We need a body-powered split hook for adult arm-prosthesis wearers, the everyday tool on the end of the arm for eating, carrying and working. It goes out through limb-fitting clinics and specialist dealers, about 3,000 a year. The wearer works it with a shoulder harness and cable. It must hold an object with the shoulder relaxed, and keep holding if the cable breaks. The dealer should be able to change the grip strength without opening the hinge.

The wrist unit takes a 1/2-20 UNF male thread, 18 mm long, up to a flat shoulder. The cable ends in a 7.14 mm ball with a neck of up to 2.9 mm. The harness gives 50 mm of travel, and 100 N is the most a wearer should need to open the hook fully. Keep it under 125 g and within 140 mm from the wrist shoulder to the far end. We want at least 25 N of pinch, 75 mm between the open tips, and room for a 20 mm handle between the fingers with the tips shut. The tips must pick up a sheet of paper and shake by no more than 0.25 mm. The fingers shouldn't slip on wet glass.

People will hang a 5 kg shopping bag from it, knock its end with 100 N, and yank the cable with 250 N when it's already open. It'll see rain, dishwater and workshop oil. We're a small metalworking shop: we can pay for dedicated tooling on the main pieces, but not for tools that need tens of thousands of parts to earn their keep, and one fitter puts each hook together.

The designer's answer:

**What the wearer's shoulder has to do**

1. The cable opens the hook and a spring shuts it. The other way round, the wearer would hold about 50 N on the cable for as long as he grips (25 N × 97.5 mm / 48.7 mm), and a broken cable would drop the load.

2. One finger is fixed to the wrist. The other turns on one hinge and has a side lever, the thumb, for the cable. The thumb's ball sits 48.7 mm from the pivot. Over a 55° swing it moves 44.8 mm toward the wrist, inside the 50 mm available; a lever over 54 mm would use up the travel. The tips part by about 87 mm at their inner edges (2 × 94 mm × sin 27.5°).

3. The cable's ball drops into a 7.3 mm seat and bears on the rim of a 5.5 mm hole. A 3 mm slot lies in the plane of the swing, so the neck moves into it as the thumb turns. The cable runs outside the hook; there are no other cables or hoses.

**Grip that a dealer can change**

4. Three natural rubber bands, each 14 mm wide, stretch round both finger roots. Each pulls about 40 N at 22 to 24 mm from the pivot, so the pinch is 40 × (24.2 + 21.9 + 22.4) / 97.5 = 28 N. Taking one off lowers it by about 9 N.
   - A steel torsion spring for the same 2.7 N m needs 3 mm wire (about 1,030 MPa). Wound up by twice the swing at rest, it takes almost 0.6 m of wire, or 32 g. The bands weigh about 5 g, and the dealer can change them.
   - As the hook opens, the bands' lever falls from 23 to about 15 mm while their pull rises. I estimate 0.96 N m a band when open, so the cable needs 3 × 0.96 / 0.0407 = 71 N.

5. The bands sit on 8.4 mm round seats. Flanges 3.4 mm thick keep them from creeping forward; a horn on the fixed finger and the thumb on the other keep them off the hinge.

**Fingers that hold a handle, a bag and a sheet of paper**

6. The fingers bow apart to a 25 mm gap when shut. Straight fingers would be held open by a 20 mm handle; these close in front of it. The ends curl up, so a bag's handle lies in the bend.

7. The last 5 mm or so of each finger is bare metal, and the tips meet on a flat to pinch paper. Behind that, a nitrile lining is there to grip wet glass, and stands oil. It is 1.5 mm thick along most of the bow.

8. The fingers are 7075-T6 aluminium. The worst section is just past the step where the lining starts, a D about 4.2 × 8 mm. A 100 N sideways knock gives 100 × 40 mm / 15 mm³ = 270 MPa, against a yield of about 440 MPa. The step has a 2 mm root radius to limit the peak.
   - Steel fingers of this shape would weigh about 167 g against 60 g. To get the hook back under 125 g, their sections would have to halve, and the knock would then cause about 800 MPa. That asks for hardened steel forgings.

**A hinge that doesn't shake at the tips**

9. The hubs are half-lapped: the fixed cheek above, the moving hub below. The tips are 98 mm from the pivot, so small play grows. An 8 mm plain bush with an H7/g6 fit can have 0.029 mm of clearance. In a hub 8.7 mm high that is ±0.33 mm at the tips, which misses the target.

10. Two rows of sixteen 3/32 inch balls run back to back, 5.5 mm apart on a 12.4 mm circle. A seventeenth ball doesn't fit. At 45° contact the rows support the hub as if 17.9 mm apart. A 100 N knock on the moving finger's end makes 9.8 N m, or 547 N on each row. The worst ball carries 4.4 × 547 / (16 × 0.707) = 213 N plus 9 N of thrust. I estimate 3,400 MPa of contact stress. The usual static limit of 4,200 MPa is for bearing steel of at least 58 HRC, and 420 reaches only about 55. Its own limit has to be worked out before release; if it's too low, tracks and balls need a harder stainless steel.

11. Play is set with a ground shim in 0.02 mm steps, so a hook is at most 0.01 mm from the ideal. That is 0.01 × 98 / 8.95 = 0.11 mm of shake. Cone, screw and races can then each be made in one size.

12. The pivot screw is tightened to 10 N m, which clamps shim and cone with about 6.3 kN (10 / (0.2 × 7.94 mm)). Its end is then staked.

**Where the hard pulls end**

13. The bare tips are the shut stop. Open, a heel under the thumb meets the fixed base on a milled land over 2 mm wide and 11 mm high. With 250 N on the cable it takes (250 × 40.7 − 2,900) / 12.7 = 570 N, or 26 MPa.

14. The wrist stud is a separate stainless steel piece, since its thread meets a wrist unit again and again. Its shank ends 0.5 mm short of the moving hub.

**Making 3,000 a year**

- Fixed and moving finger: drop-forged, then milled at laps, seats and tips, and polished. Milled from solid, the fixed finger needs a 37 × 124 × 44 mm block of 570 g for a 32 g piece. Forging asks for 3° draft, round edges and 1.3 mm of stock round the hinge boss.
- Linings: pressed and cured onto the primed fingers.
- Stud: turned from 304 bar, threaded, socket broached, passivated.
- Races, cone, pivot screw: turned from 420 bar, hardened and ground. The screw is hard only at its ball track; its threaded end stays soft, or it would crack when staked. The volume doesn't pay for heading tools.
- Bought: balls, shims, bands.

**Assembly and service**

1. Cure the linings into both fingers.
2. Screw the stud into the base with thread locker, at 12 N m.
3. Press a race into each side of the moving hub, against its web.
4. Lay the lower balls in grease and put the screw through; turn over and lay the upper balls.
5. Fit a 1.70 mm shim and the cone, draw them up with a gauge nut at 10 N m and read the end play. Fit the shim nearest to 1.70 mm less that play, then the cone.
6. Screw the moving finger to the fixed one at 10 N m. It must fall by its own weight and shake under 0.2 mm. Only then stake the screw.
7. Stretch the bands over the tips with an applier. Dealers replace them the same way.

**Check against the brief**

- Holds with the shoulder relaxed or the cable broken: met.
- Grip changed without opening the hinge: met.
- Wrist thread and cable ball: met; 1/2-20 UNF, 18 mm long, and a 3 mm slot for the 2.9 mm neck.
- Length, 140 mm: met, 124 mm.
- Mass, 125 g: budget 113 g, estimate 104 g; to be weighed.
- Opening, 75 mm: met, 87 mm. Cable travel, 50 mm: met, 44.8 mm.
- Pinch, 25 N, and cable pull, 100 N: 28 N and 71 N by calculation, without the slackening of stretched rubber or the friction in the cable's housing; to be tested with real bands, new and after weeks on the hook. Too little pinch calls for thicker bands; too much pull calls for thinner ones or, where the pinch can't spare it, a longer thumb (up to 54 mm, point 2).
- 20 mm handle: met, 25 mm gap.
- Paper: to be tested.
- Shake, 0.25 mm: 0.11 mm calculated; each hook is checked to 0.2 mm.
- Wet glass: to be tested.
- 5 kg bag: met with the hook hanging down; one finger alone sees about 60 MPa at the step (50 × 10.2 / 15 + 50 × 13.7 / 28). With the forearm level that can rise to about 135 MPa, half the knock's. A sideways pull of more than about 28 N on the moving finger alone opens the hook, so in that position the bag has to hang on the fixed finger. That isn't settled: the buyer must be asked whether wearers can live with it, or else the hinge needs a lock.
- 100 N knock: to be tested. I estimate peaks of 345 MPa at the lining step and 330 MPa in the moving hub's notch, so these are the weak spots, along with the ball tracks (point 10).
- 250 N yank: 26 MPa on the stop, or about 37 MPa if the forgings come out 0.5 mm short; to be tested.
- Water and oil: to be tested. The hinge has only 0.17 mm gaps and no seals, polished 7075 can stain, and oil attacks the bands, which are wear parts. If they don't last between visits to the dealer, they need an oil-resistant rubber; pitted fingers would call for anodising, and a gritty hinge for seals.
- 3,000 a year with one fitter: the tooling suits it. Shimming costs him time on every hook, which has yet to be measured against the yearly number, and the staked hinge isn't meant to be reopened.

design.py (build123d, millimetres) builds the pieces and their assembly, and ends with product, the parts list, where each made piece names the folder of its shop programs. Its other words: bodies: what moves as one, the first standing still; joins: how the copies of a body hold; joints: a tree, each at 0 in the pose drawn; stops: copies that meet at the end of a range; springs: their two ends; order: each copy with the way it comes from, and how far; show: about six seconds of the product at work; stands: false if it is held, hung or bolted down; mounted: what a wall, door or bench holds; set: formed after fitting; part_of: the larger machine; in_place: wound, tied or threaded where it sits; carries: the load of its use; yearly: how many are made in a year; spec: the ratings, loads, sizes and flows of such a product; tools: tool points with their payload.

FILE: design.py
"""Body-powered split hook with lyre fingers, lying on its back: pivot along z, fingers along +y, thumb toward -x."""
import functools
import math

from build123d import *


# Body. x counts from the stud's axis, y from the pivot, z from the middle plane.
LENGTH = 124  # from the shoulder to the top of the fingers
SHOULDER_Y = -18
PIVOT_X = -2
FLAT_Z = 7  # half the body's thickness
CROWN = 0.3  # forged crown that the two flats take off
DRAFT = 3
BOSS_STOCK, BOSS_EDGE, HUB_STOCK = 1.3, 3, 1  # the forged boss from which cheek and hub are cut
CHEEK_D = 20.4
HUB_D = 19.4
RING_D, HUB_Z, HUB_BLEND = 19, -9, 0.762  # the hub stands out as a ring on the side of the screw's head
LAP_EDGE = 0.7  # bevel where the thumb's root runs round the cheek
LAP_SIDE, LAP_GAP = 0.3, 0.3  # running gaps round and between the half-lapped hubs
NOTCH_R, MOUTH_R = 1, 0.9  # cutter radius in the cheek's notches, and the corners that clear it
HUB_NOTCH_R, HUB_MOUTH_R = 2, 1.9  # the same for the hub, whose ring is most stressed there
NOTCH_ANGLE, STOP_ANGLE = 65, 240  # the fixed finger's faces beside its cheek, from +x
SWING = 55  # opens the tips about 90
NOSE_ANGLE, HEEL_ANGLE = 91, STOP_ANGLE - SWING  # the moving finger's faces beside its hub
# The open stop is a milled land over 2 wide and 11 high, on which the heel meets the base.

# Sections from the base round into the horn: x, y of one side, x, y of the other, half height, fullness.
BODY = [
    (1, -19.6, -1, -19.6, 1, 2),
    (5, -19, -4.6, -19, 5, 2.2),
    (7.2, -18, -6.5, -18, 6.6, 2.3),
    (8.6, -16.5, -7.7, -16.5, 7.2, 2.7),
    (9.2, -14.5, -8.6, -14.5, 7.3, 3.3),
    (10, -11.8, -9.1, -11.5, 7.3, 3.8),
    (11.8, -8.5, -9.2, -7, 7.3, 4.1),
    (13.6, -4.8, -8, 0, 7.3, 4.4),
    (14.5, -1, -6, 7, 7.3, 4.8),
    (15, 1.5, -1.5, 12.8, 7.3, 5),
    (15.6, 3, 5, 13.7, 7.3, 4.8),
    (16.7, 4.3, 11.5, 13.8, 6.7, 3.4),
    (18.4, 5.4, 17, 13.8, 5, 2.5),
    (20.8, 6.4, 20.5, 13.8, 4.3, 2.3),
    (23.1, 7.4, 22.9, 13.5, 3.5, 2.3),
    (24.5, 8.6, 24.4, 12.5, 2.2, 2.1),
    (25.1, 10.1, 25.1, 11.1, 0.6, 2),
]

# Thumb. Sections from the hub outward: x, y of the wrist side, x, y of the finger side, half height, fullness, z, lean.
THUMB_RISE = 25  # toward the inside of the curl
THUMB = [
    (1.6, 6, 1.6, 7, 0.6, 2, 0, 0),
    (0.5, 1, 0.5, 11.7, 5.5, 3, 0, 0),
    (-2, -2, -2, 13.4, 7.4, 5, 0, 0),
    (-6.5, -3.5, -6.5, 13.5, 7.4, 5, 0, 0),
    (-11.5, -4, -10.5, 13.6, 7.4, 4, 0, 0),
    (-15.4, -2.4, -13.5, 14, 6.8, 2.9, 0, 0),
    (-17.3, 4.2, -16, 14.9, 5.7, 2.4, 0.3, 5),
    (-21, 7.8, -19.5, 16.3, 4.8, 2.2, 1.2, 15),
    (-27, 9.9, -25, 17.9, 4.4, 2.2, 3.3, THUMB_RISE),
    (-34, 11.8, -32, 19.6, 4.4, 2.2, 6.3, THUMB_RISE),
    (-40.5, 13.3, -38.5, 21.1, 4.9, 2.2, 9.3, THUMB_RISE),
    (-45.3, 14.1, -43.4, 22, 6.5, 2.4, 11.5, THUMB_RISE),
    (-49.7, 14.5, -47.8, 22.5, 8.1, 2.8, 13.4, THUMB_RISE),
    (-52.3, 15.2, -50.6, 22.3, 8.2, 2.8, 14.5, THUMB_RISE),
    (-53.5, 16.8, -52.4, 21.2, 7, 2.8, 15, THUMB_RISE),
    (-53.6, 18.5, -53.3, 19.7, 5, 2.4, 15.2, THUMB_RISE),
]
PRONG_Z = 21.2  # small round flat on the fork's upper prong
# The fork takes the control cable's 9/32 inch (7.14) ball terminal.
TERMINAL = Vector(-47.3, 18, 15)  # middle of the ball, deep enough to swivel 20 degrees each way in the hole
TERMINAL_SEAT_D = 7.3
TERMINAL_HOLE_D, TERMINAL_SLOT = 5.5, 3  # the slot lies square to the pivot's axis: as the hook opens further, the terminal's neck swings into it

# Band seats and flanges
SEAT_X, SEAT_D, SEAT_FROM = 12, 8.4, 11
ROOT_BLEND = 2.5  # fillet between a seat and the body or thumb
SEAT_BLEND, BLEND_Y = 2.2, 30.3  # fillet under the flange, and where it starts
FLANGE_Y = 33.6
# Flange. Sections from its inner edge outward: x, y of the middle, half thickness, half height, fullness.
FLANGE = [
    (2.3, 34.1, 0.6, 1, 3),
    (2.6, 34.1, 1.2, 5.2, 4),
    (3.3, 34.1, 1.6, 7.6, 5),
    (5, 34, 1.7, 8.5, 5),
    (13, FLANGE_Y, 1.7, 8.5, 5),
    (17.5, 33.3, 1.7, 7.2, 5),
    (20.3, 33.1, 1.6, 5.1, 4.5),
    (21.8, 33, 1.3, 2.7, 3.5),
    (22.3, 33, 0.7, 0.7, 2.5),
]

# Finger. Sections square to its curl: y, z, lean, x of the widest line, reach outward, reach inward, half depth, fullness inward.
# It dips 11 and curls up to 28 over the middle plane
TINE = (
    (34.6, 0, 0, 12.3, 6.6, 7, 7, 2),
    (35.8, 0, 0, 12.3, 4.8, 4.9, 5.1, 2),
    (38, -0.2, -3, 12.3, 3.9, 3.9, 4.2, 2),
    (41.5, -0.5, -7, 12.5, 3.7, 3.6, 4, 2),
    (49, -1.7, -12, 12.9, 3.6, 3.5, 3.9, 2.2),
    (56, -3.5, -16, 13.5, 3.7, 3, 4, 2.6),
    (63.5, -5.9, -19, 14.4, 3.8, 2.3, 4.2, 3.2),
    (71, -8.4, -18, 14.5, 4.1, 2, 4.3, 3.6),
    (78.5, -10.5, -11, 13.3, 4.3, 2, 4.5, 3.6),
    (86, -10.9, 6, 10.8, 4.3, 2, 4.6, 3.6),
    (93.3, -8.8, 28, 7.7, 4.3, 2, 4.6, 3.6),
    (98.7, -4, 55, 5.4, 4.3, 2, 4.5, 3.6),
    (101.4, 3, 78, 4.1, 4.2, 2, 4.2, 3.6),
    (102.1, 10.2, 92, 3.3, 4.1, 2.4, 3.9, 3.6),
    (100.9, 17.3, 106, 2.4, 4.1, 3.1, 3.5, 3.6),
    (98, 23.8, 121, 1.5, 3.9, 2.4, 3.1, 3.2),
    (96.5, 26, 125, 1, 3.4, 1.9, 2.7, 2.8),
    (95.5, 27.3, 126, 0.7, 2.2, 1.4, 1.8, 2.4),
    (95.1, 27.8, 126, 0.7, 0.5, 0.5, 0.5, 2),
)
LINED = TINE[5:16]
RECESS = 0.5  # from the widest line to the floor of the lining's recess
STEP_R = 2  # root of the step at the lining's start, where the finger is most stressed

# Pivot: two rows of 3/32 inch balls in grease, back to back, each in a race that bears on the web of the hub
BALL_D, BALLS, BALL_CIRCLE_D = 2.381, 16, 12.4
TRACK_R = 1.24
RACE_D, RACE_L, RACE_BORE = 16.5, 3.6, 11.6
PRESS = 0.02  # light interference of the races: it only centres them
WEB_Z, WEB_T, WEB_BORE = (HUB_Z - LAP_GAP) / 2, -HUB_Z - LAP_GAP - 2 * RACE_L, 12
RACE_ROW = 2  # from a race's back to the middle of its balls
ROW = WEB_T / 2 + RACE_ROW  # each row from the web's middle
LEAD, SMALL_LEAD = 0.3, 0.2  # lead-in of the seats, and of thin rims
SLACK = (TRACK_R - BALL_D / 2) * math.sqrt(0.5)  # puts the balls' contact at 45 degrees
NOSE_R, MOUTH = BALL_CIRCLE_D / 2 + SLACK - TRACK_R, BALL_CIRCLE_D / 2 - SLACK + TRACK_R
SCREW_NM = 10  # at this torque the screw clamps a shim and the cone between its shoulder and the cheek
# The shim sets the distance between the two inner tracks. It is picked for each hook, to within 0.01 of no play.
SHIM_D, SHIM_T = 10, 1.5
SHIM_THINNEST, SHIM_THICKEST, SHIM_STEP = 1.4, 1.7, 0.02  # its grades span the scatter of web, races, cone and screw
SHIM_Z = WEB_Z - SHIM_T  # the screw's shoulder
NECK_R, NECK_W = 0.5, 1.2  # relief at that shoulder: the shim lies flat, and bridges it to centre on the journal
REGISTER_D, REGISTER_Z = 14.5, 0.6  # centres the cone in the cheek
RIM_D = REGISTER_D - 0.03  # of cone and head: each shuts its race's mouth to a gap of 0.17, which keeps the grease in
CONE_BORE = 8
JOURNAL_D, JOURNAL_L = CONE_BORE - 0.02, 3
SCREW_D, SCREW_PITCH = 7.938, 0.794  # 5/16-32 UNEF
SCREW_THREAD_FROM = REGISTER_Z - 2 * SCREW_PITCH  # it runs out inside the cone
HEAD_H, HEAD_EDGE = 2.8, 0.7
HEAD_Z = WEB_Z - ROW + SLACK - TRACK_R
DRIVER_SLOT = (1.6, 1.4)
SINK_D, STAKED_D = 9.6, 8.8
STAKES, STAKE_L, STAKE_W, STAKE_DEEP = 6, 0.9, 0.7, 0.4

# Wrist stud: 1/2-20 UNF-2A, right hand
STUD_D, STUD_PITCH, STUD_L = 12.7, 1.27, 18
STUD_DEPTH, STUD_ROOT, STUD_END, COLLAR_EDGE = 0.78, 0.24, 0.9, 0.3
# Its shank is screwed into the base at 12 N m, which draws its collar onto the shoulder; high-strength thread locker locks and seals it.
SHANK_D, SHANK_PITCH = 9.525, 0.794  # 3/8-32 UNEF
SHANK_L, SHANK_END = 7.8, 0.5  # ends just short of the moving hub
RELIEF_D, RELIEF_W, RELIEF_R = 8.5, 1.3, 0.5
SHANK_TAPPED, SHANK_HOLE, SHANK_DRILL = 9, 10.2, 8.7  # the hole's end opens into the lap
KEY_AF, KEY_DEEP = 6, 4.5  # hexagon socket in the stud's end
KEY_DRILL, KEY_HOLE, DRILL_POINT = 6.1, 5.5, 140

# Tension bands as stretched to twice their free length, from the inside out: y of the middle, skew.
# Each pulls about 40 N, which gives 9 N of pinch at the tips.
BAND_W, BAND_T, BAND_EDGE = 14, 1.5, 0.5
BANDS = ((24.2, 0), (21.9, 3), (22.4, 4))
BAND_FREE_BORE = 12
BAND_SPAN = 2 * SEAT_X + SEAT_D

LIFT = 15.6
UP = (Align.CENTER, Align.CENTER, Align.MIN)
DOWN = (Align.CENTER, Align.CENTER, Align.MAX)
STUD_PLANE = Plane((0, SHOULDER_Y, 0), x_dir=(1, 0, 0), z_dir=(0, 1, 0))
FORK_PLANE = Plane(TERMINAL, x_dir=(-1, 0, 0), z_dir=(0, 1, 0))


def even(rows, count=32):
    """Rows at even steps, on curves that pass through the given ones and never overshoot them."""
    steps = [math.dist(a[:5], b[:5]) for a, b in zip(rows, rows[1:])]
    rates = [[(v - u) / h for u, v in zip(a, b)] for a, b, h in zip(rows, rows[1:], steps)]
    slopes = [rates[0], *([2 * p * q / (p + q) if p * q > 0 else 0 for p, q in zip(a, b)] for a, b in zip(rates, rates[1:])), rates[-1]]
    for i in range(count):
        s, k = i * sum(steps) / (count - 1), 0
        while k < len(steps) - 1 and s > steps[k]:
            s, k = s - steps[k], k + 1
        t, h = s / steps[k], steps[k]
        yield [(1 - t) ** 2 * ((1 + 2 * t) * a + t * h * p) + t * t * ((3 - 2 * t) * b + (t - 1) * h * q) for a, b, p, q in zip(rows[k], rows[k + 1], slopes[k], slopes[k + 1])]


def unit(turn, full):
    """The point of a rounded unit square at that angle. Fullness 2 is a circle, 5 nearly square."""
    c, s = math.cos(math.radians(turn)), math.sin(math.radians(turn))
    r = (abs(c) ** full + abs(s) ** full) ** (-1 / full)
    return r * c, r * s


def across(x0, y0, x1, y1, half, full, z=0, lean=0):
    """The section between two points of the plan, at height z, leaning about that line. Both halves have draft."""
    a, b = Vector(x0, y0, z), Vector(x1, y1, z)
    way, reach, halves = (b - a).normalized(), (b - a).length / 2, []
    up = Vector(0, 0, 1).rotate(Axis((0, 0, 0), way), lean)
    slope = half * math.tan(math.radians(DRAFT))
    for side in (1, -1):
        points = [(a + b) / 2 + (way * u * (reach - slope * v) + up * v * half) * side for u, v in (unit(turn, full) for turn in range(0, 181, 15))]
        ends = [(up * end * half - way * slope) * side * math.radians(15) for end in (1, -1)]
        halves.append(Edge.make_spline(points, ends, parameters=list(range(len(points))), scale=False))
    return Face(Wire(halves))


def oval(row, web=0):
    """Points round one section of the finger: half round outside, fuller on the gripping side. web lengthens it toward the inside of the curl."""
    outward, inward, half, full = row[4:]
    corners = [unit(turn, 2.2 if 270 < turn < 450 else full) for turn in range(180, 540, 15)]
    return [station(row).from_local_coords((u * (outward if u > 0 else inward), v * (half if v > 0 else half + web))) for u, v in corners]


def station(row):
    """The plane of one finger section: x outward, z along the finger."""
    y, z, lean, x = row[:4]
    return Plane((x, y, z), x_dir=(1, 0, 0), z_dir=Vector(0, 1, 0).rotate(Axis.X, lean))


@functools.cache
def body():
    with BuildPart() as part:
        loft([across(*row) for row in even(BODY)])
    return part.part


@functools.cache
def thumb():
    with BuildPart() as part:
        loft([across(*row) for row in even(THUMB)])
    return part.part


@functools.cache
def tine():
    with BuildPart() as part:
        loft([Face(Wire([Edge.make_spline(points, periodic=True, parameters=list(range(len(points) + 1)))])) for points in map(oval, TINE)])
    return part.part


@functools.cache
def recess():
    """The room on a finger's inner side that the lining fills."""
    with BuildPart() as part:
        loft([station(row) * Pos(-RECESS - 4, 0) * Face.make_rect(8, 14) for row in LINED])
        fillet(part.edges().sort_by_distance(station(LINED[0]).origin)[0], STEP_R)
    return part.part


@functools.cache
def boss(diameter, bottom=-FLAT_Z - CROWN / 2):
    """The forged boss round the pivot."""
    radius, top, slope = diameter / 2 + BOSS_STOCK, FLAT_Z + CROWN / 2, math.tan(math.radians(DRAFT))
    with BuildPart() as part:
        with BuildSketch(Plane.XZ.shift_origin((PIVOT_X, 0, 0))) as half:
            Polygon((0, bottom), (radius + bottom * slope, bottom), (radius, 0), (radius - top * slope, top), (0, top), align=None)
            fillet(half.vertices().filter_by_position(Axis.X, diameter / 2, radius, inclusive=(True, False)), BOSS_EDGE)
        revolve(axis=Axis((PIVOT_X, 0, 0), (0, 0, 1)))
    return part.part


@functools.cache
def band_seat(side):
    """A band seat with its flange; side is 1 for the fixed finger, -1 for the moving one."""
    with BuildPart() as part:
        loft([across(side * x, y - thick, side * x, y + thick, half, full) for x, y, thick, half, full in even(FLANGE, 24)])
        with BuildSketch(Location((side * SEAT_X, 0, 0), (0, side * 30, 0))):
            r = SEAT_D / 2
            with BuildLine():
                Polyline((r + SEAT_BLEND, BLEND_Y + SEAT_BLEND), (r + SEAT_BLEND, FLANGE_Y), (0, FLANGE_Y), (0, SEAT_FROM), (r, SEAT_FROM), (r, BLEND_Y))
                CenterArc((r + SEAT_BLEND, BLEND_Y), SEAT_BLEND, 90, 90)
            make_face()
        revolve(axis=Axis((side * SEAT_X, 0, 0), (0, 1, 0)))
    return part.part


def seat_foot(part):
    """The edges along which a band seat meets the body or the thumb."""
    return part.faces().filter_by(GeomType.CYLINDER)[0].edges().filter_by(GeomType.BSPLINE)


@functools.cache
def fixed_root():
    """Body, band seat and boss, as forged."""
    with BuildPart() as part:
        add([body(), band_seat(1)])
        split(bisect_by=Plane.XY, keep=Keep.TOP)
        fillet(seat_foot(part), ROOT_BLEND)
        mirror(about=Plane.XY)
        add(boss(CHEEK_D))
    return part.part


@functools.cache
def moving_root():
    """Thumb, band seat and boss, as forged."""
    with BuildPart() as part:
        add([thumb(), band_seat(-1)])
        fillet(seat_foot(part), ROOT_BLEND)
        add(boss(HUB_D, HUB_Z - HUB_STOCK))
    return part.part


@functools.cache
def finger():
    """The fixed finger beyond its flange; the moving finger has its mirror image."""
    with BuildPart() as part:
        add(tine())
        split(bisect_by=Plane.YZ, keep=Keep.TOP)  # the flat on which the tips meet
        add(recess(), mode=Mode.SUBTRACT)
    return part.part


def lap(start, end, diameter, mode, corner):
    """What a half lap takes away: the wedge about the pivot in which the other finger swings, less the own hub or with the other's."""
    with BuildSketch() as waste:
        Polygon((0, 0), *(Vector(20, 0).rotate(Axis.Z, start + (end - start) * k / 6) for k in range(7)), align=None)
        Circle(diameter / 2, mode=mode)
        ends = [Vector(diameter / 2, 0).rotate(Axis.Z, turn) for turn in (start, end)]
        fillet([waste.vertices().sort_by_distance(at)[0] for at in ends], corner)
    return Pos(PIVOT_X, 0) * waste.sketch


def make_fixed_finger():
    with BuildPart() as part:
        add(fixed_root())
        split(bisect_by=STUD_PLANE, keep=Keep.TOP)  # the shoulder
        with Locations((PIVOT_X, 0, FLAT_Z + 1), (PIVOT_X, 0, -FLAT_Z - 1)):  # the two flats
            Cylinder(25, 2, mode=Mode.SUBTRACT)
        extrude(lap(NOTCH_ANGLE, STOP_ANGLE, CHEEK_D, Mode.SUBTRACT, NOTCH_R), FLAT_Z, (0, 0, 1), mode=Mode.SUBTRACT)
        extrude(lap(NOTCH_ANGLE, STOP_ANGLE, HUB_D + 2 * LAP_SIDE, Mode.ADD, HUB_MOUTH_R), FLAT_Z, (0, 0, -1), mode=Mode.SUBTRACT)
        add(finger())
        with BuildSketch(Plane.XZ.shift_origin((PIVOT_X, 0, 0))):  # the cone's register, pivot thread and countersink
            r = REGISTER_D / 2
            Polygon((0, 0), (r, 0), (r, REGISTER_Z), (SCREW_D / 2, REGISTER_Z), (SCREW_D / 2, FLAT_Z - (SINK_D - SCREW_D) / 2), (SINK_D / 2, FLAT_Z), (0, FLAT_Z), align=None)
        revolve(axis=Axis((PIVOT_X, 0, 0), (0, 0, 1)), mode=Mode.SUBTRACT)
        with BuildSketch(Plane.XY.shift_origin((0, SHOULDER_Y, 0))):  # tapped hole for the stud
            r = SHANK_D / 2
            Polygon((0, 0), (r, 0), (r, SHANK_TAPPED), (SHANK_DRILL / 2, SHANK_TAPPED), (SHANK_DRILL / 2, SHANK_HOLE), (0, SHANK_HOLE), align=None)
        revolve(axis=Axis.Y, mode=Mode.SUBTRACT)
    return part.part


def make_moving_finger():
    with BuildPart() as part:
        add(moving_root())
        with Locations((PIVOT_X, 0, FLAT_Z)):  # the top flat
            Cylinder(20, 2, align=UP, mode=Mode.SUBTRACT)
        split(bisect_by=Plane.XY.offset(HUB_Z), keep=Keep.TOP)
        with BuildSketch(Plane.XZ.shift_origin((PIVOT_X, 0, 0))) as relief:  # the lower flat, round the hub's ring
            Polygon((RING_D / 2, HUB_Z - 1), (20, HUB_Z - 1), (20, -FLAT_Z), (RING_D / 2, -FLAT_Z), align=None)
            fillet(relief.vertices().sort_by_distance((0, 0))[0], HUB_BLEND)
        revolve(axis=Axis((PIVOT_X, 0, 0), (0, 0, 1)), mode=Mode.SUBTRACT)
        floor = Pos(0, 0, -LAP_GAP)
        extrude(floor * lap(HEEL_ANGLE, NOSE_ANGLE + 360, HUB_D, Mode.SUBTRACT, HUB_NOTCH_R), -HUB_Z, (0, 0, -1), mode=Mode.SUBTRACT)
        extrude(floor * lap(HEEL_ANGLE, NOSE_ANGLE + 360, CHEEK_D + 2 * LAP_SIDE, Mode.ADD, MOUTH_R), FLAT_Z + 1, (0, 0, 1), mode=Mode.SUBTRACT)
        with Locations((PIVOT_X, 0, FLAT_Z)):
            edge = CHEEK_D / 2 + LAP_SIDE + LAP_EDGE
            Cone(edge - 2, edge + 2, 4, mode=Mode.SUBTRACT)
        split(bisect_by=Plane.XY.offset(PRONG_Z), keep=Keep.BOTTOM)
        mirror(finger(), Plane.YZ)
        with BuildSketch(Plane.XZ.shift_origin((PIVOT_X, 0, WEB_Z))):  # a race's seat on each side of the web
            r, web = RACE_D / 2, WEB_T / 2
            Polygon((0, 0), (WEB_BORE / 2, 0), (WEB_BORE / 2, web), (r, web), (r, web + RACE_L - LEAD), (r + LEAD, web + RACE_L), (0, web + RACE_L), align=None)
            mirror(about=Plane.XZ)
        revolve(axis=Axis((PIVOT_X, 0, 0), (0, 0, 1)), mode=Mode.SUBTRACT)
        with Locations(FORK_PLANE):  # ball seat, cable hole and slot
            Sphere(TERMINAL_SEAT_D / 2, mode=Mode.SUBTRACT)
            Cylinder(TERMINAL_SEAT_D / 2, 10, align=UP, mode=Mode.SUBTRACT)
            Cylinder(TERMINAL_HOLE_D / 2, 10, align=DOWN, mode=Mode.SUBTRACT)
            Box(12, TERMINAL_SLOT, 20, align=(Align.MIN, Align.CENTER, Align.CENTER), mode=Mode.SUBTRACT)
    return part.part


def make_fixed_lining():
    """Its end lies flush with the bare tip's flat, so that the tips meet."""
    with BuildPart() as part:
        add(tine())
        split(bisect_by=Plane.YZ, keep=Keep.TOP)
        add(recess(), mode=Mode.INTERSECT)
    return part.part


def make_moving_lining():
    lining = make_fixed_lining()
    with BuildPart() as part:
        mirror(lining, Plane.YZ)
    return part.part


def make_race():
    """Outer race of one row; z = 0 is its back."""
    outer, row = (RACE_D + PRESS) / 2, RACE_ROW + SLACK
    with BuildPart() as part:
        with BuildSketch(Plane.XZ):
            with BuildLine():
                Polyline((MOUTH, row), (MOUTH, RACE_L - SMALL_LEAD), (MOUTH + SMALL_LEAD, RACE_L), (outer, RACE_L), (outer, LEAD), (outer - LEAD, 0),
                         (RACE_BORE / 2, 0), (RACE_BORE / 2, row - TRACK_R), (MOUTH - TRACK_R, row - TRACK_R))
                CenterArc((MOUTH - TRACK_R, row), TRACK_R, -90, 90)
            make_face()
        revolve(axis=Axis.Z)
    return part.part


def make_cone():
    """Inner race of the upper row; z = 0 is the cheek's underside."""
    outer, bore, row = RIM_D / 2, CONE_BORE / 2, WEB_Z + ROW - SLACK
    with BuildPart() as part:
        with BuildSketch(Plane.XZ):
            with BuildLine():
                Polyline((NOSE_R + TRACK_R, row + TRACK_R), (outer, row + TRACK_R), (outer, REGISTER_Z - SMALL_LEAD), (outer - SMALL_LEAD, REGISTER_Z), (bore, REGISTER_Z),
                         (bore, WEB_Z + LEAD), (bore + LEAD, WEB_Z), (NOSE_R, WEB_Z), (NOSE_R, row))
                CenterArc((NOSE_R + TRACK_R, row), TRACK_R, 90, 90)
            make_face()
        revolve(axis=Axis.Z)
    return part.part


def make_shim():
    with BuildPart() as part:
        with BuildSketch():
            Circle(SHIM_D / 2)
            Circle(CONE_BORE / 2, mode=Mode.SUBTRACT)
        extrude(amount=SHIM_T)
    return part.part


def pivot_screw(end):
    """The screw with the lower row's track under its slotted head, and the shoulder and journal for shim and cone; end is the outline of its tip, from the shank to the axis."""
    row, back, rim, journal = HEAD_Z + TRACK_R, HEAD_Z - HEAD_H, RIM_D / 2, JOURNAL_D / 2
    with BuildPart() as part:
        with BuildSketch(Plane.XZ):
            with BuildLine():
                Polyline((NOSE_R, row), (NOSE_R, SHIM_Z), (journal, SHIM_Z), (journal, WEB_Z + JOURNAL_L), (SCREW_D / 2, WEB_Z + JOURNAL_L + LEAD), *end, (0, back),
                         (rim - HEAD_EDGE, back), (rim, back + HEAD_EDGE), (rim, HEAD_Z), (NOSE_R + TRACK_R, HEAD_Z))
                CenterArc((NOSE_R + TRACK_R, row), TRACK_R, 180, 90)
            make_face()
            with Locations((journal, SHIM_Z + NECK_W / 2)):
                SlotOverall(NECK_W, 2 * NECK_R, rotation=90, mode=Mode.SUBTRACT)
        revolve(axis=Axis.Z)
        with Locations((0, 0, back)):
            Box(RIM_D + 1, *DRIVER_SLOT, align=UP, mode=Mode.SUBTRACT)
    return part.part


def make_pivot_screw():
    """As staked: its end is spread into the cheek's countersink, flush with the flat."""
    sunk = FLAT_Z - SINK_D / 2
    screw = pivot_screw([(SCREW_D / 2, sunk + SCREW_D / 2), (STAKED_D / 2, sunk + STAKED_D / 2), (STAKED_D / 2, FLAT_Z), (0, FLAT_Z)])
    with BuildPart() as part:
        add(screw)
        with BuildSketch(Plane.XY.offset(FLAT_Z)):
            with PolarLocations(STAKED_D / 2, STAKES):
                Polygon((-STAKE_L, 0), (STAKE_L, -STAKE_W), (STAKE_L, STAKE_W), align=None)
        extrude(amount=-STAKE_DEEP, mode=Mode.SUBTRACT)
    return part.part


def make_stud():
    """z = 0 at the shoulder."""
    r, shank, neck, flank = STUD_D / 2, SHANK_D / 2, RELIEF_D / 2, math.tan(math.radians(30))
    with BuildPart() as turn:  # one turn of the wrist thread's groove
        with BuildLine() as path:
            Helix(STUD_PITCH, STUD_PITCH, r)
        with BuildSketch(Plane.XZ):
            wide = STUD_ROOT / 2 + (STUD_DEPTH + 0.05) * flank
            Polygon((r - STUD_DEPTH, -STUD_ROOT / 2), (r + 0.05, -wide), (r + 0.05, wide), (r - STUD_DEPTH, STUD_ROOT / 2), align=None)
        sweep(path=path.line, is_frenet=True)
    with BuildPart() as part:
        with BuildSketch(Plane.XZ) as half:
            floor, mouth = KEY_HOLE - STUD_L, KEY_DRILL / 2 + 2 * LEAD
            Polygon((mouth, -STUD_L), (r - STUD_END, -STUD_L), (r, STUD_END - STUD_L), (r, -COLLAR_EDGE), (r - COLLAR_EDGE, 0), (neck, 0), (neck, RELIEF_W),
                    (shank, RELIEF_W), (shank, SHANK_L - SHANK_END), (shank - SHANK_END, SHANK_L), (0, SHANK_L),
                    (0, floor + KEY_DRILL / 2 / math.tan(math.radians(DRILL_POINT / 2))), (KEY_DRILL / 2, floor), (KEY_DRILL / 2, 2 * LEAD - STUD_L), align=None)
            fillet([half.vertices().sort_by_distance((neck, z))[0] for z in (0, RELIEF_W)], RELIEF_R)
        revolve(axis=Axis.Z)
        with BuildSketch(Plane.XY.offset(-STUD_L)):
            RegularPolygon(KEY_AF / 2, 6, major_radius=False)
        extrude(amount=KEY_DEEP, mode=Mode.SUBTRACT)
        for k in range(round(STUD_L / STUD_PITCH) + 2):
            add(Pos(0, 0, (k - 1) * STUD_PITCH - STUD_L) * Rot(0, 0, 90) * turn.part, mode=Mode.SUBTRACT)
    return part.part


def band(layer):
    """One tension band as it lies stretched; z runs from the back of the fixed finger's seat to that of the moving finger's."""
    inner, middle = SEAT_D + 2 * BAND_T * layer, (0, 0, BAND_SPAN / 2)
    with BuildPart() as part:
        with BuildSketch(Plane(middle, x_dir=(0, 0, 1), z_dir=(1, 0, 0))):
            SlotCenterToCenter(2 * SEAT_X, inner + 2 * BAND_T)
            SlotCenterToCenter(2 * SEAT_X, inner, mode=Mode.SUBTRACT)
        extrude(amount=BAND_W, both=True)
        with Locations(Location(middle, (0, BANDS[layer][1], 0))):
            Box(BAND_W, BAND_SPAN, 2 * BAND_SPAN, mode=Mode.INTERSECT)
        fillet([edge for side in part.faces() if side.inner_wires() for edge in side.outer_wire().edges()], BAND_EDGE)
    return part.part


def make_inner_band():
    return band(0)


def make_middle_band():
    return band(1)


def make_outer_band():
    return band(2)


def make_ball():
    with BuildPart() as part:
        Sphere(BALL_D / 2)
    return part.part


if __name__ == "__main__":
    hook, pivot, race, ball = Pos(0, 0, LIFT), Pos(PIVOT_X, 0, LIFT), make_race(), make_ball()
    seats = [hook * Plane((BAND_SPAN / 2, y, 0), x_dir=(0, 1, 0), z_dir=(-1, 0, 0)).location for y, _ in BANDS]
    ring = PolarLocations(BALL_CIRCLE_D / 2, BALLS).locations
    assembly = Compound(children=[
        hook * make_fixed_finger(),  # Fixed finger-1
        hook * make_moving_finger(),  # Moving finger-1
        hook * make_fixed_lining(),  # Fixed lining-1
        hook * make_moving_lining(),  # Moving lining-1
        hook * STUD_PLANE.location * make_stud(),  # Stud-1
        pivot * make_cone(),  # Cone-1
        pivot * Pos(0, 0, SHIM_Z) * make_shim(),  # Shim-1
        pivot * Pos(0, 0, WEB_Z + WEB_T / 2) * race,  # Race-1
        pivot * Pos(0, 0, WEB_Z - WEB_T / 2) * Rot(180, 0, 0) * race,  # Race-2
        *[pivot * Pos(0, 0, WEB_Z + side * ROW) * place * ball for side in (1, -1) for place in ring],  # Ball
        pivot * make_pivot_screw(),  # Pivot screw-1
        seats[0] * make_inner_band(),  # Inner band-1
        seats[1] * make_middle_band(),  # Middle band-1
        seats[2] * make_outer_band(),  # Outer band-1
    ])

PIVOT = [PIVOT_X, 0, LIFT]
CROOK = [TINE[13][3], TINE[13][0] - TINE[13][6], TINE[13][1] + LIFT]  # where a bag's handle lies
BAG_KG, KNOCK_N, CABLE_N = 5, 100, 250
ALUMINIUM = {"material": "aluminium 7075-T6", "finish": "polished aluminium"}
NITRILE = {"material": "rubber NBR", "finish": "black rubber"}
RACE_STEEL = {"material": "stainless steel 420", "finish": "stainless steel"}
BAND_NAMES = ["Inner band", "Middle band", "Outer band"]  # three of one bought band, each drawn as it lies
UPPER_ROW, LOWER_ROW = ([f"Ball-{k + 1}" for k in range(first, first + BALLS)] for first in (0, BALLS))


def thread(male, d, pitch, start, end):
    return {"male": male, "d": d, "pitch": pitch, "from": start, "to": end}


# No motor and no electrics: the arm's control cable pulls the thumb 44 toward the wrist, and the bands close the fingers.
product = {
    "name": "Body-powered split hook, aluminium, lyre fingers",
    "yearly": 3000,
    "part_of": "arm prosthesis",
    "stands": False,
    "mounted": ["Stud-1"],
    "pieces": {
        "Fixed finger": {"folder": "fixed_finger", **ALUMINIUM, "threads": [
            thread(False, SCREW_D, SCREW_PITCH, [PIVOT_X, 0, REGISTER_Z], [PIVOT_X, 0, FLAT_Z]),
            thread(False, SHANK_D, SHANK_PITCH, [0, SHOULDER_Y, 0], [0, SHOULDER_Y + SHANK_TAPPED, 0]),
        ]},
        "Moving finger": {"folder": "moving_finger", **ALUMINIUM},
        "Fixed lining": {"folder": "fixed_lining", **NITRILE},
        "Moving lining": {"folder": "moving_lining", **NITRILE},
        "Stud": {"folder": "stud", "material": "stainless steel 304", "finish": "stainless steel",  # cold-drawn bar, as for class A2-70
                 "threads": [thread(True, SHANK_D, SHANK_PITCH, [0, 0, SHANK_L], [0, 0, 0])]},
        "Cone": {"folder": "cone", **RACE_STEEL},
        "Race": {"folder": "race", **RACE_STEEL},
        "Pivot screw": {"folder": "pivot_screw", **RACE_STEEL, "set": True, "threads": [thread(True, SCREW_D, SCREW_PITCH, [0, 0, FLAT_Z], [0, 0, SCREW_THREAD_FROM])]},
        "Shim": {"bought": f"ground shim ring {CONE_BORE} x {SHIM_D} x {SHIM_T}, hardened, one of a set from {SHIM_THINNEST} to {SHIM_THICKEST} in steps of {SHIM_STEP}", **RACE_STEEL},
        "Ball": {"bought": f"BALL {BALL_D}", **RACE_STEEL},
        **{name: {"bought": f"hook tension band, natural rubber, {BAND_W} wide, free bore {BAND_FREE_BORE}, layer {k + 1}", "material": "rubber NR", "finish": "#dcb878 rubber"} for k, name in enumerate(BAND_NAMES)},
    },
    "bodies": {"fixed finger": ["Fixed finger-1"], "moving finger": ["Moving finger-1", "Moving lining-1", "Race-1", "Race-2"]},
    "joins": [
        ["Stud-1", "Fixed finger-1", "glue"],
        ["Race-1", "Moving finger-1", "press"],
        ["Race-2", "Moving finger-1", "press"],
        ["Pivot screw-1", "Fixed finger-1", "stake"],
        ["Fixed lining-1", "Fixed finger-1", "overmould"],
        ["Moving lining-1", "Moving finger-1", "overmould"],
    ],
    "joints": [{"name": "open", "type": "hinge", "on": "fixed finger", "moves": "moving finger", "at": PIVOT, "axis": [0, 0, 1], "range": [0, SWING]}],
    "stops": [{"joint": "open", "at": at, "between": ["Moving finger-1", "Fixed finger-1"]} for at in (0, SWING)],
    "springs": [{"copy": f"{name}-1", "from": ["fixed finger", [BAND_SPAN / 2, y, LIFT]], "to": ["moving finger", [-BAND_SPAN / 2, y, LIFT]]} for name, (y, _) in zip(BAND_NAMES, BANDS)],
    "tools": [{"on": "Fixed finger-1", "at": CROOK, "payload_kg": BAG_KG}],
    "order": [
        {"put": ["Fixed finger-1"]},
        {"put": ["Fixed lining-1"], "from": [-1, 0, 0], "travel": 20},
        {"put": ["Stud-1"], "from": [0, -1, 0], "travel": 15},
        {"group": "moving finger", "steps": [
            {"put": ["Moving finger-1"]},
            {"put": ["Moving lining-1"], "from": [1, 0, 0], "travel": 20},
            {"put": ["Race-1"], "from": [0, 0, 1], "travel": 20},
            {"put": ["Race-2"], "from": [0, 0, -1], "travel": 20},
            # Each row is laid in grease while its race lies mouth up; the screw shuts the first in, and the cone the second.
            *({"put": LOWER_ROW[first::2], "from": [0, 0, -1], "travel": 15} for first in (0, 1)),
            {"put": ["Pivot screw-1"], "from": [0, 0, -1], "travel": 25},
            *({"put": UPPER_ROW[first::2], "from": [0, 0, 1], "travel": 20} for first in (0, 1)),
            {"put": ["Shim-1"], "from": [0, 0, 1], "travel": 20,
             "gauge": f"draw the cone onto a {SHIM_THICKEST} shim with a gauge nut at {SCREW_NM} N m; read the hub's end play on a dial; fit the grade nearest to {SHIM_THICKEST} less that play"},
            {"put": ["Cone-1"], "from": [0, 0, 1], "travel": 20},
        ]},
        {"put": ["@moving finger"], "from": [0, 0, -1], "travel": 50,
         "gauge": f"tighten the screw to {SCREW_NM} N m; the finger must fall by its own weight and shake under 0.2 at its tip, or else change the shim by one grade; only then stake"},
        *({"put": [f"{name}-1"], "in_place": "opened"} for name in BAND_NAMES),
    ],
    "show": [{"move": {"open": SWING}, "seconds": 1.8}, {"move": {"open": 0}, "seconds": 1.4}, {"move": {"open": 25}, "seconds": 1.2}, {"move": {"open": 0}, "seconds": 1.2}],
    "carries": [{"on": ["Fixed finger-1", "Moving finger-1"], "newtons": 10 * BAG_KG, "way": [0, 1, 0]}],
    "spec": {
        "grams": 113,
        "size": [None, LENGTH + STUD_L, None],
        "mates": [["Stud-1", "1/2-20"]],
        "loads": [
            {"on": "Fixed finger-1", "newtons": 10 * BAG_KG, "way": [0, 1, 0], "at": CROOK},
            *({"on": "Fixed finger-1", "newtons": KNOCK_N, "way": way, "at": CROOK} for way in ([1, 0, 0], [0, 0, -1])),
            {"on": "Moving finger-1", "newtons": KNOCK_N, "way": [0, 0, -1], "at": [-CROOK[0], *CROOK[1:]]},
            {"on": "Moving finger-1", "newtons": CABLE_N, "way": [0, -1, 0], "at": [TERMINAL.X, TERMINAL.Y - TERMINAL_SEAT_D / 2, TERMINAL.Z + LIFT]},
        ],
    },
}
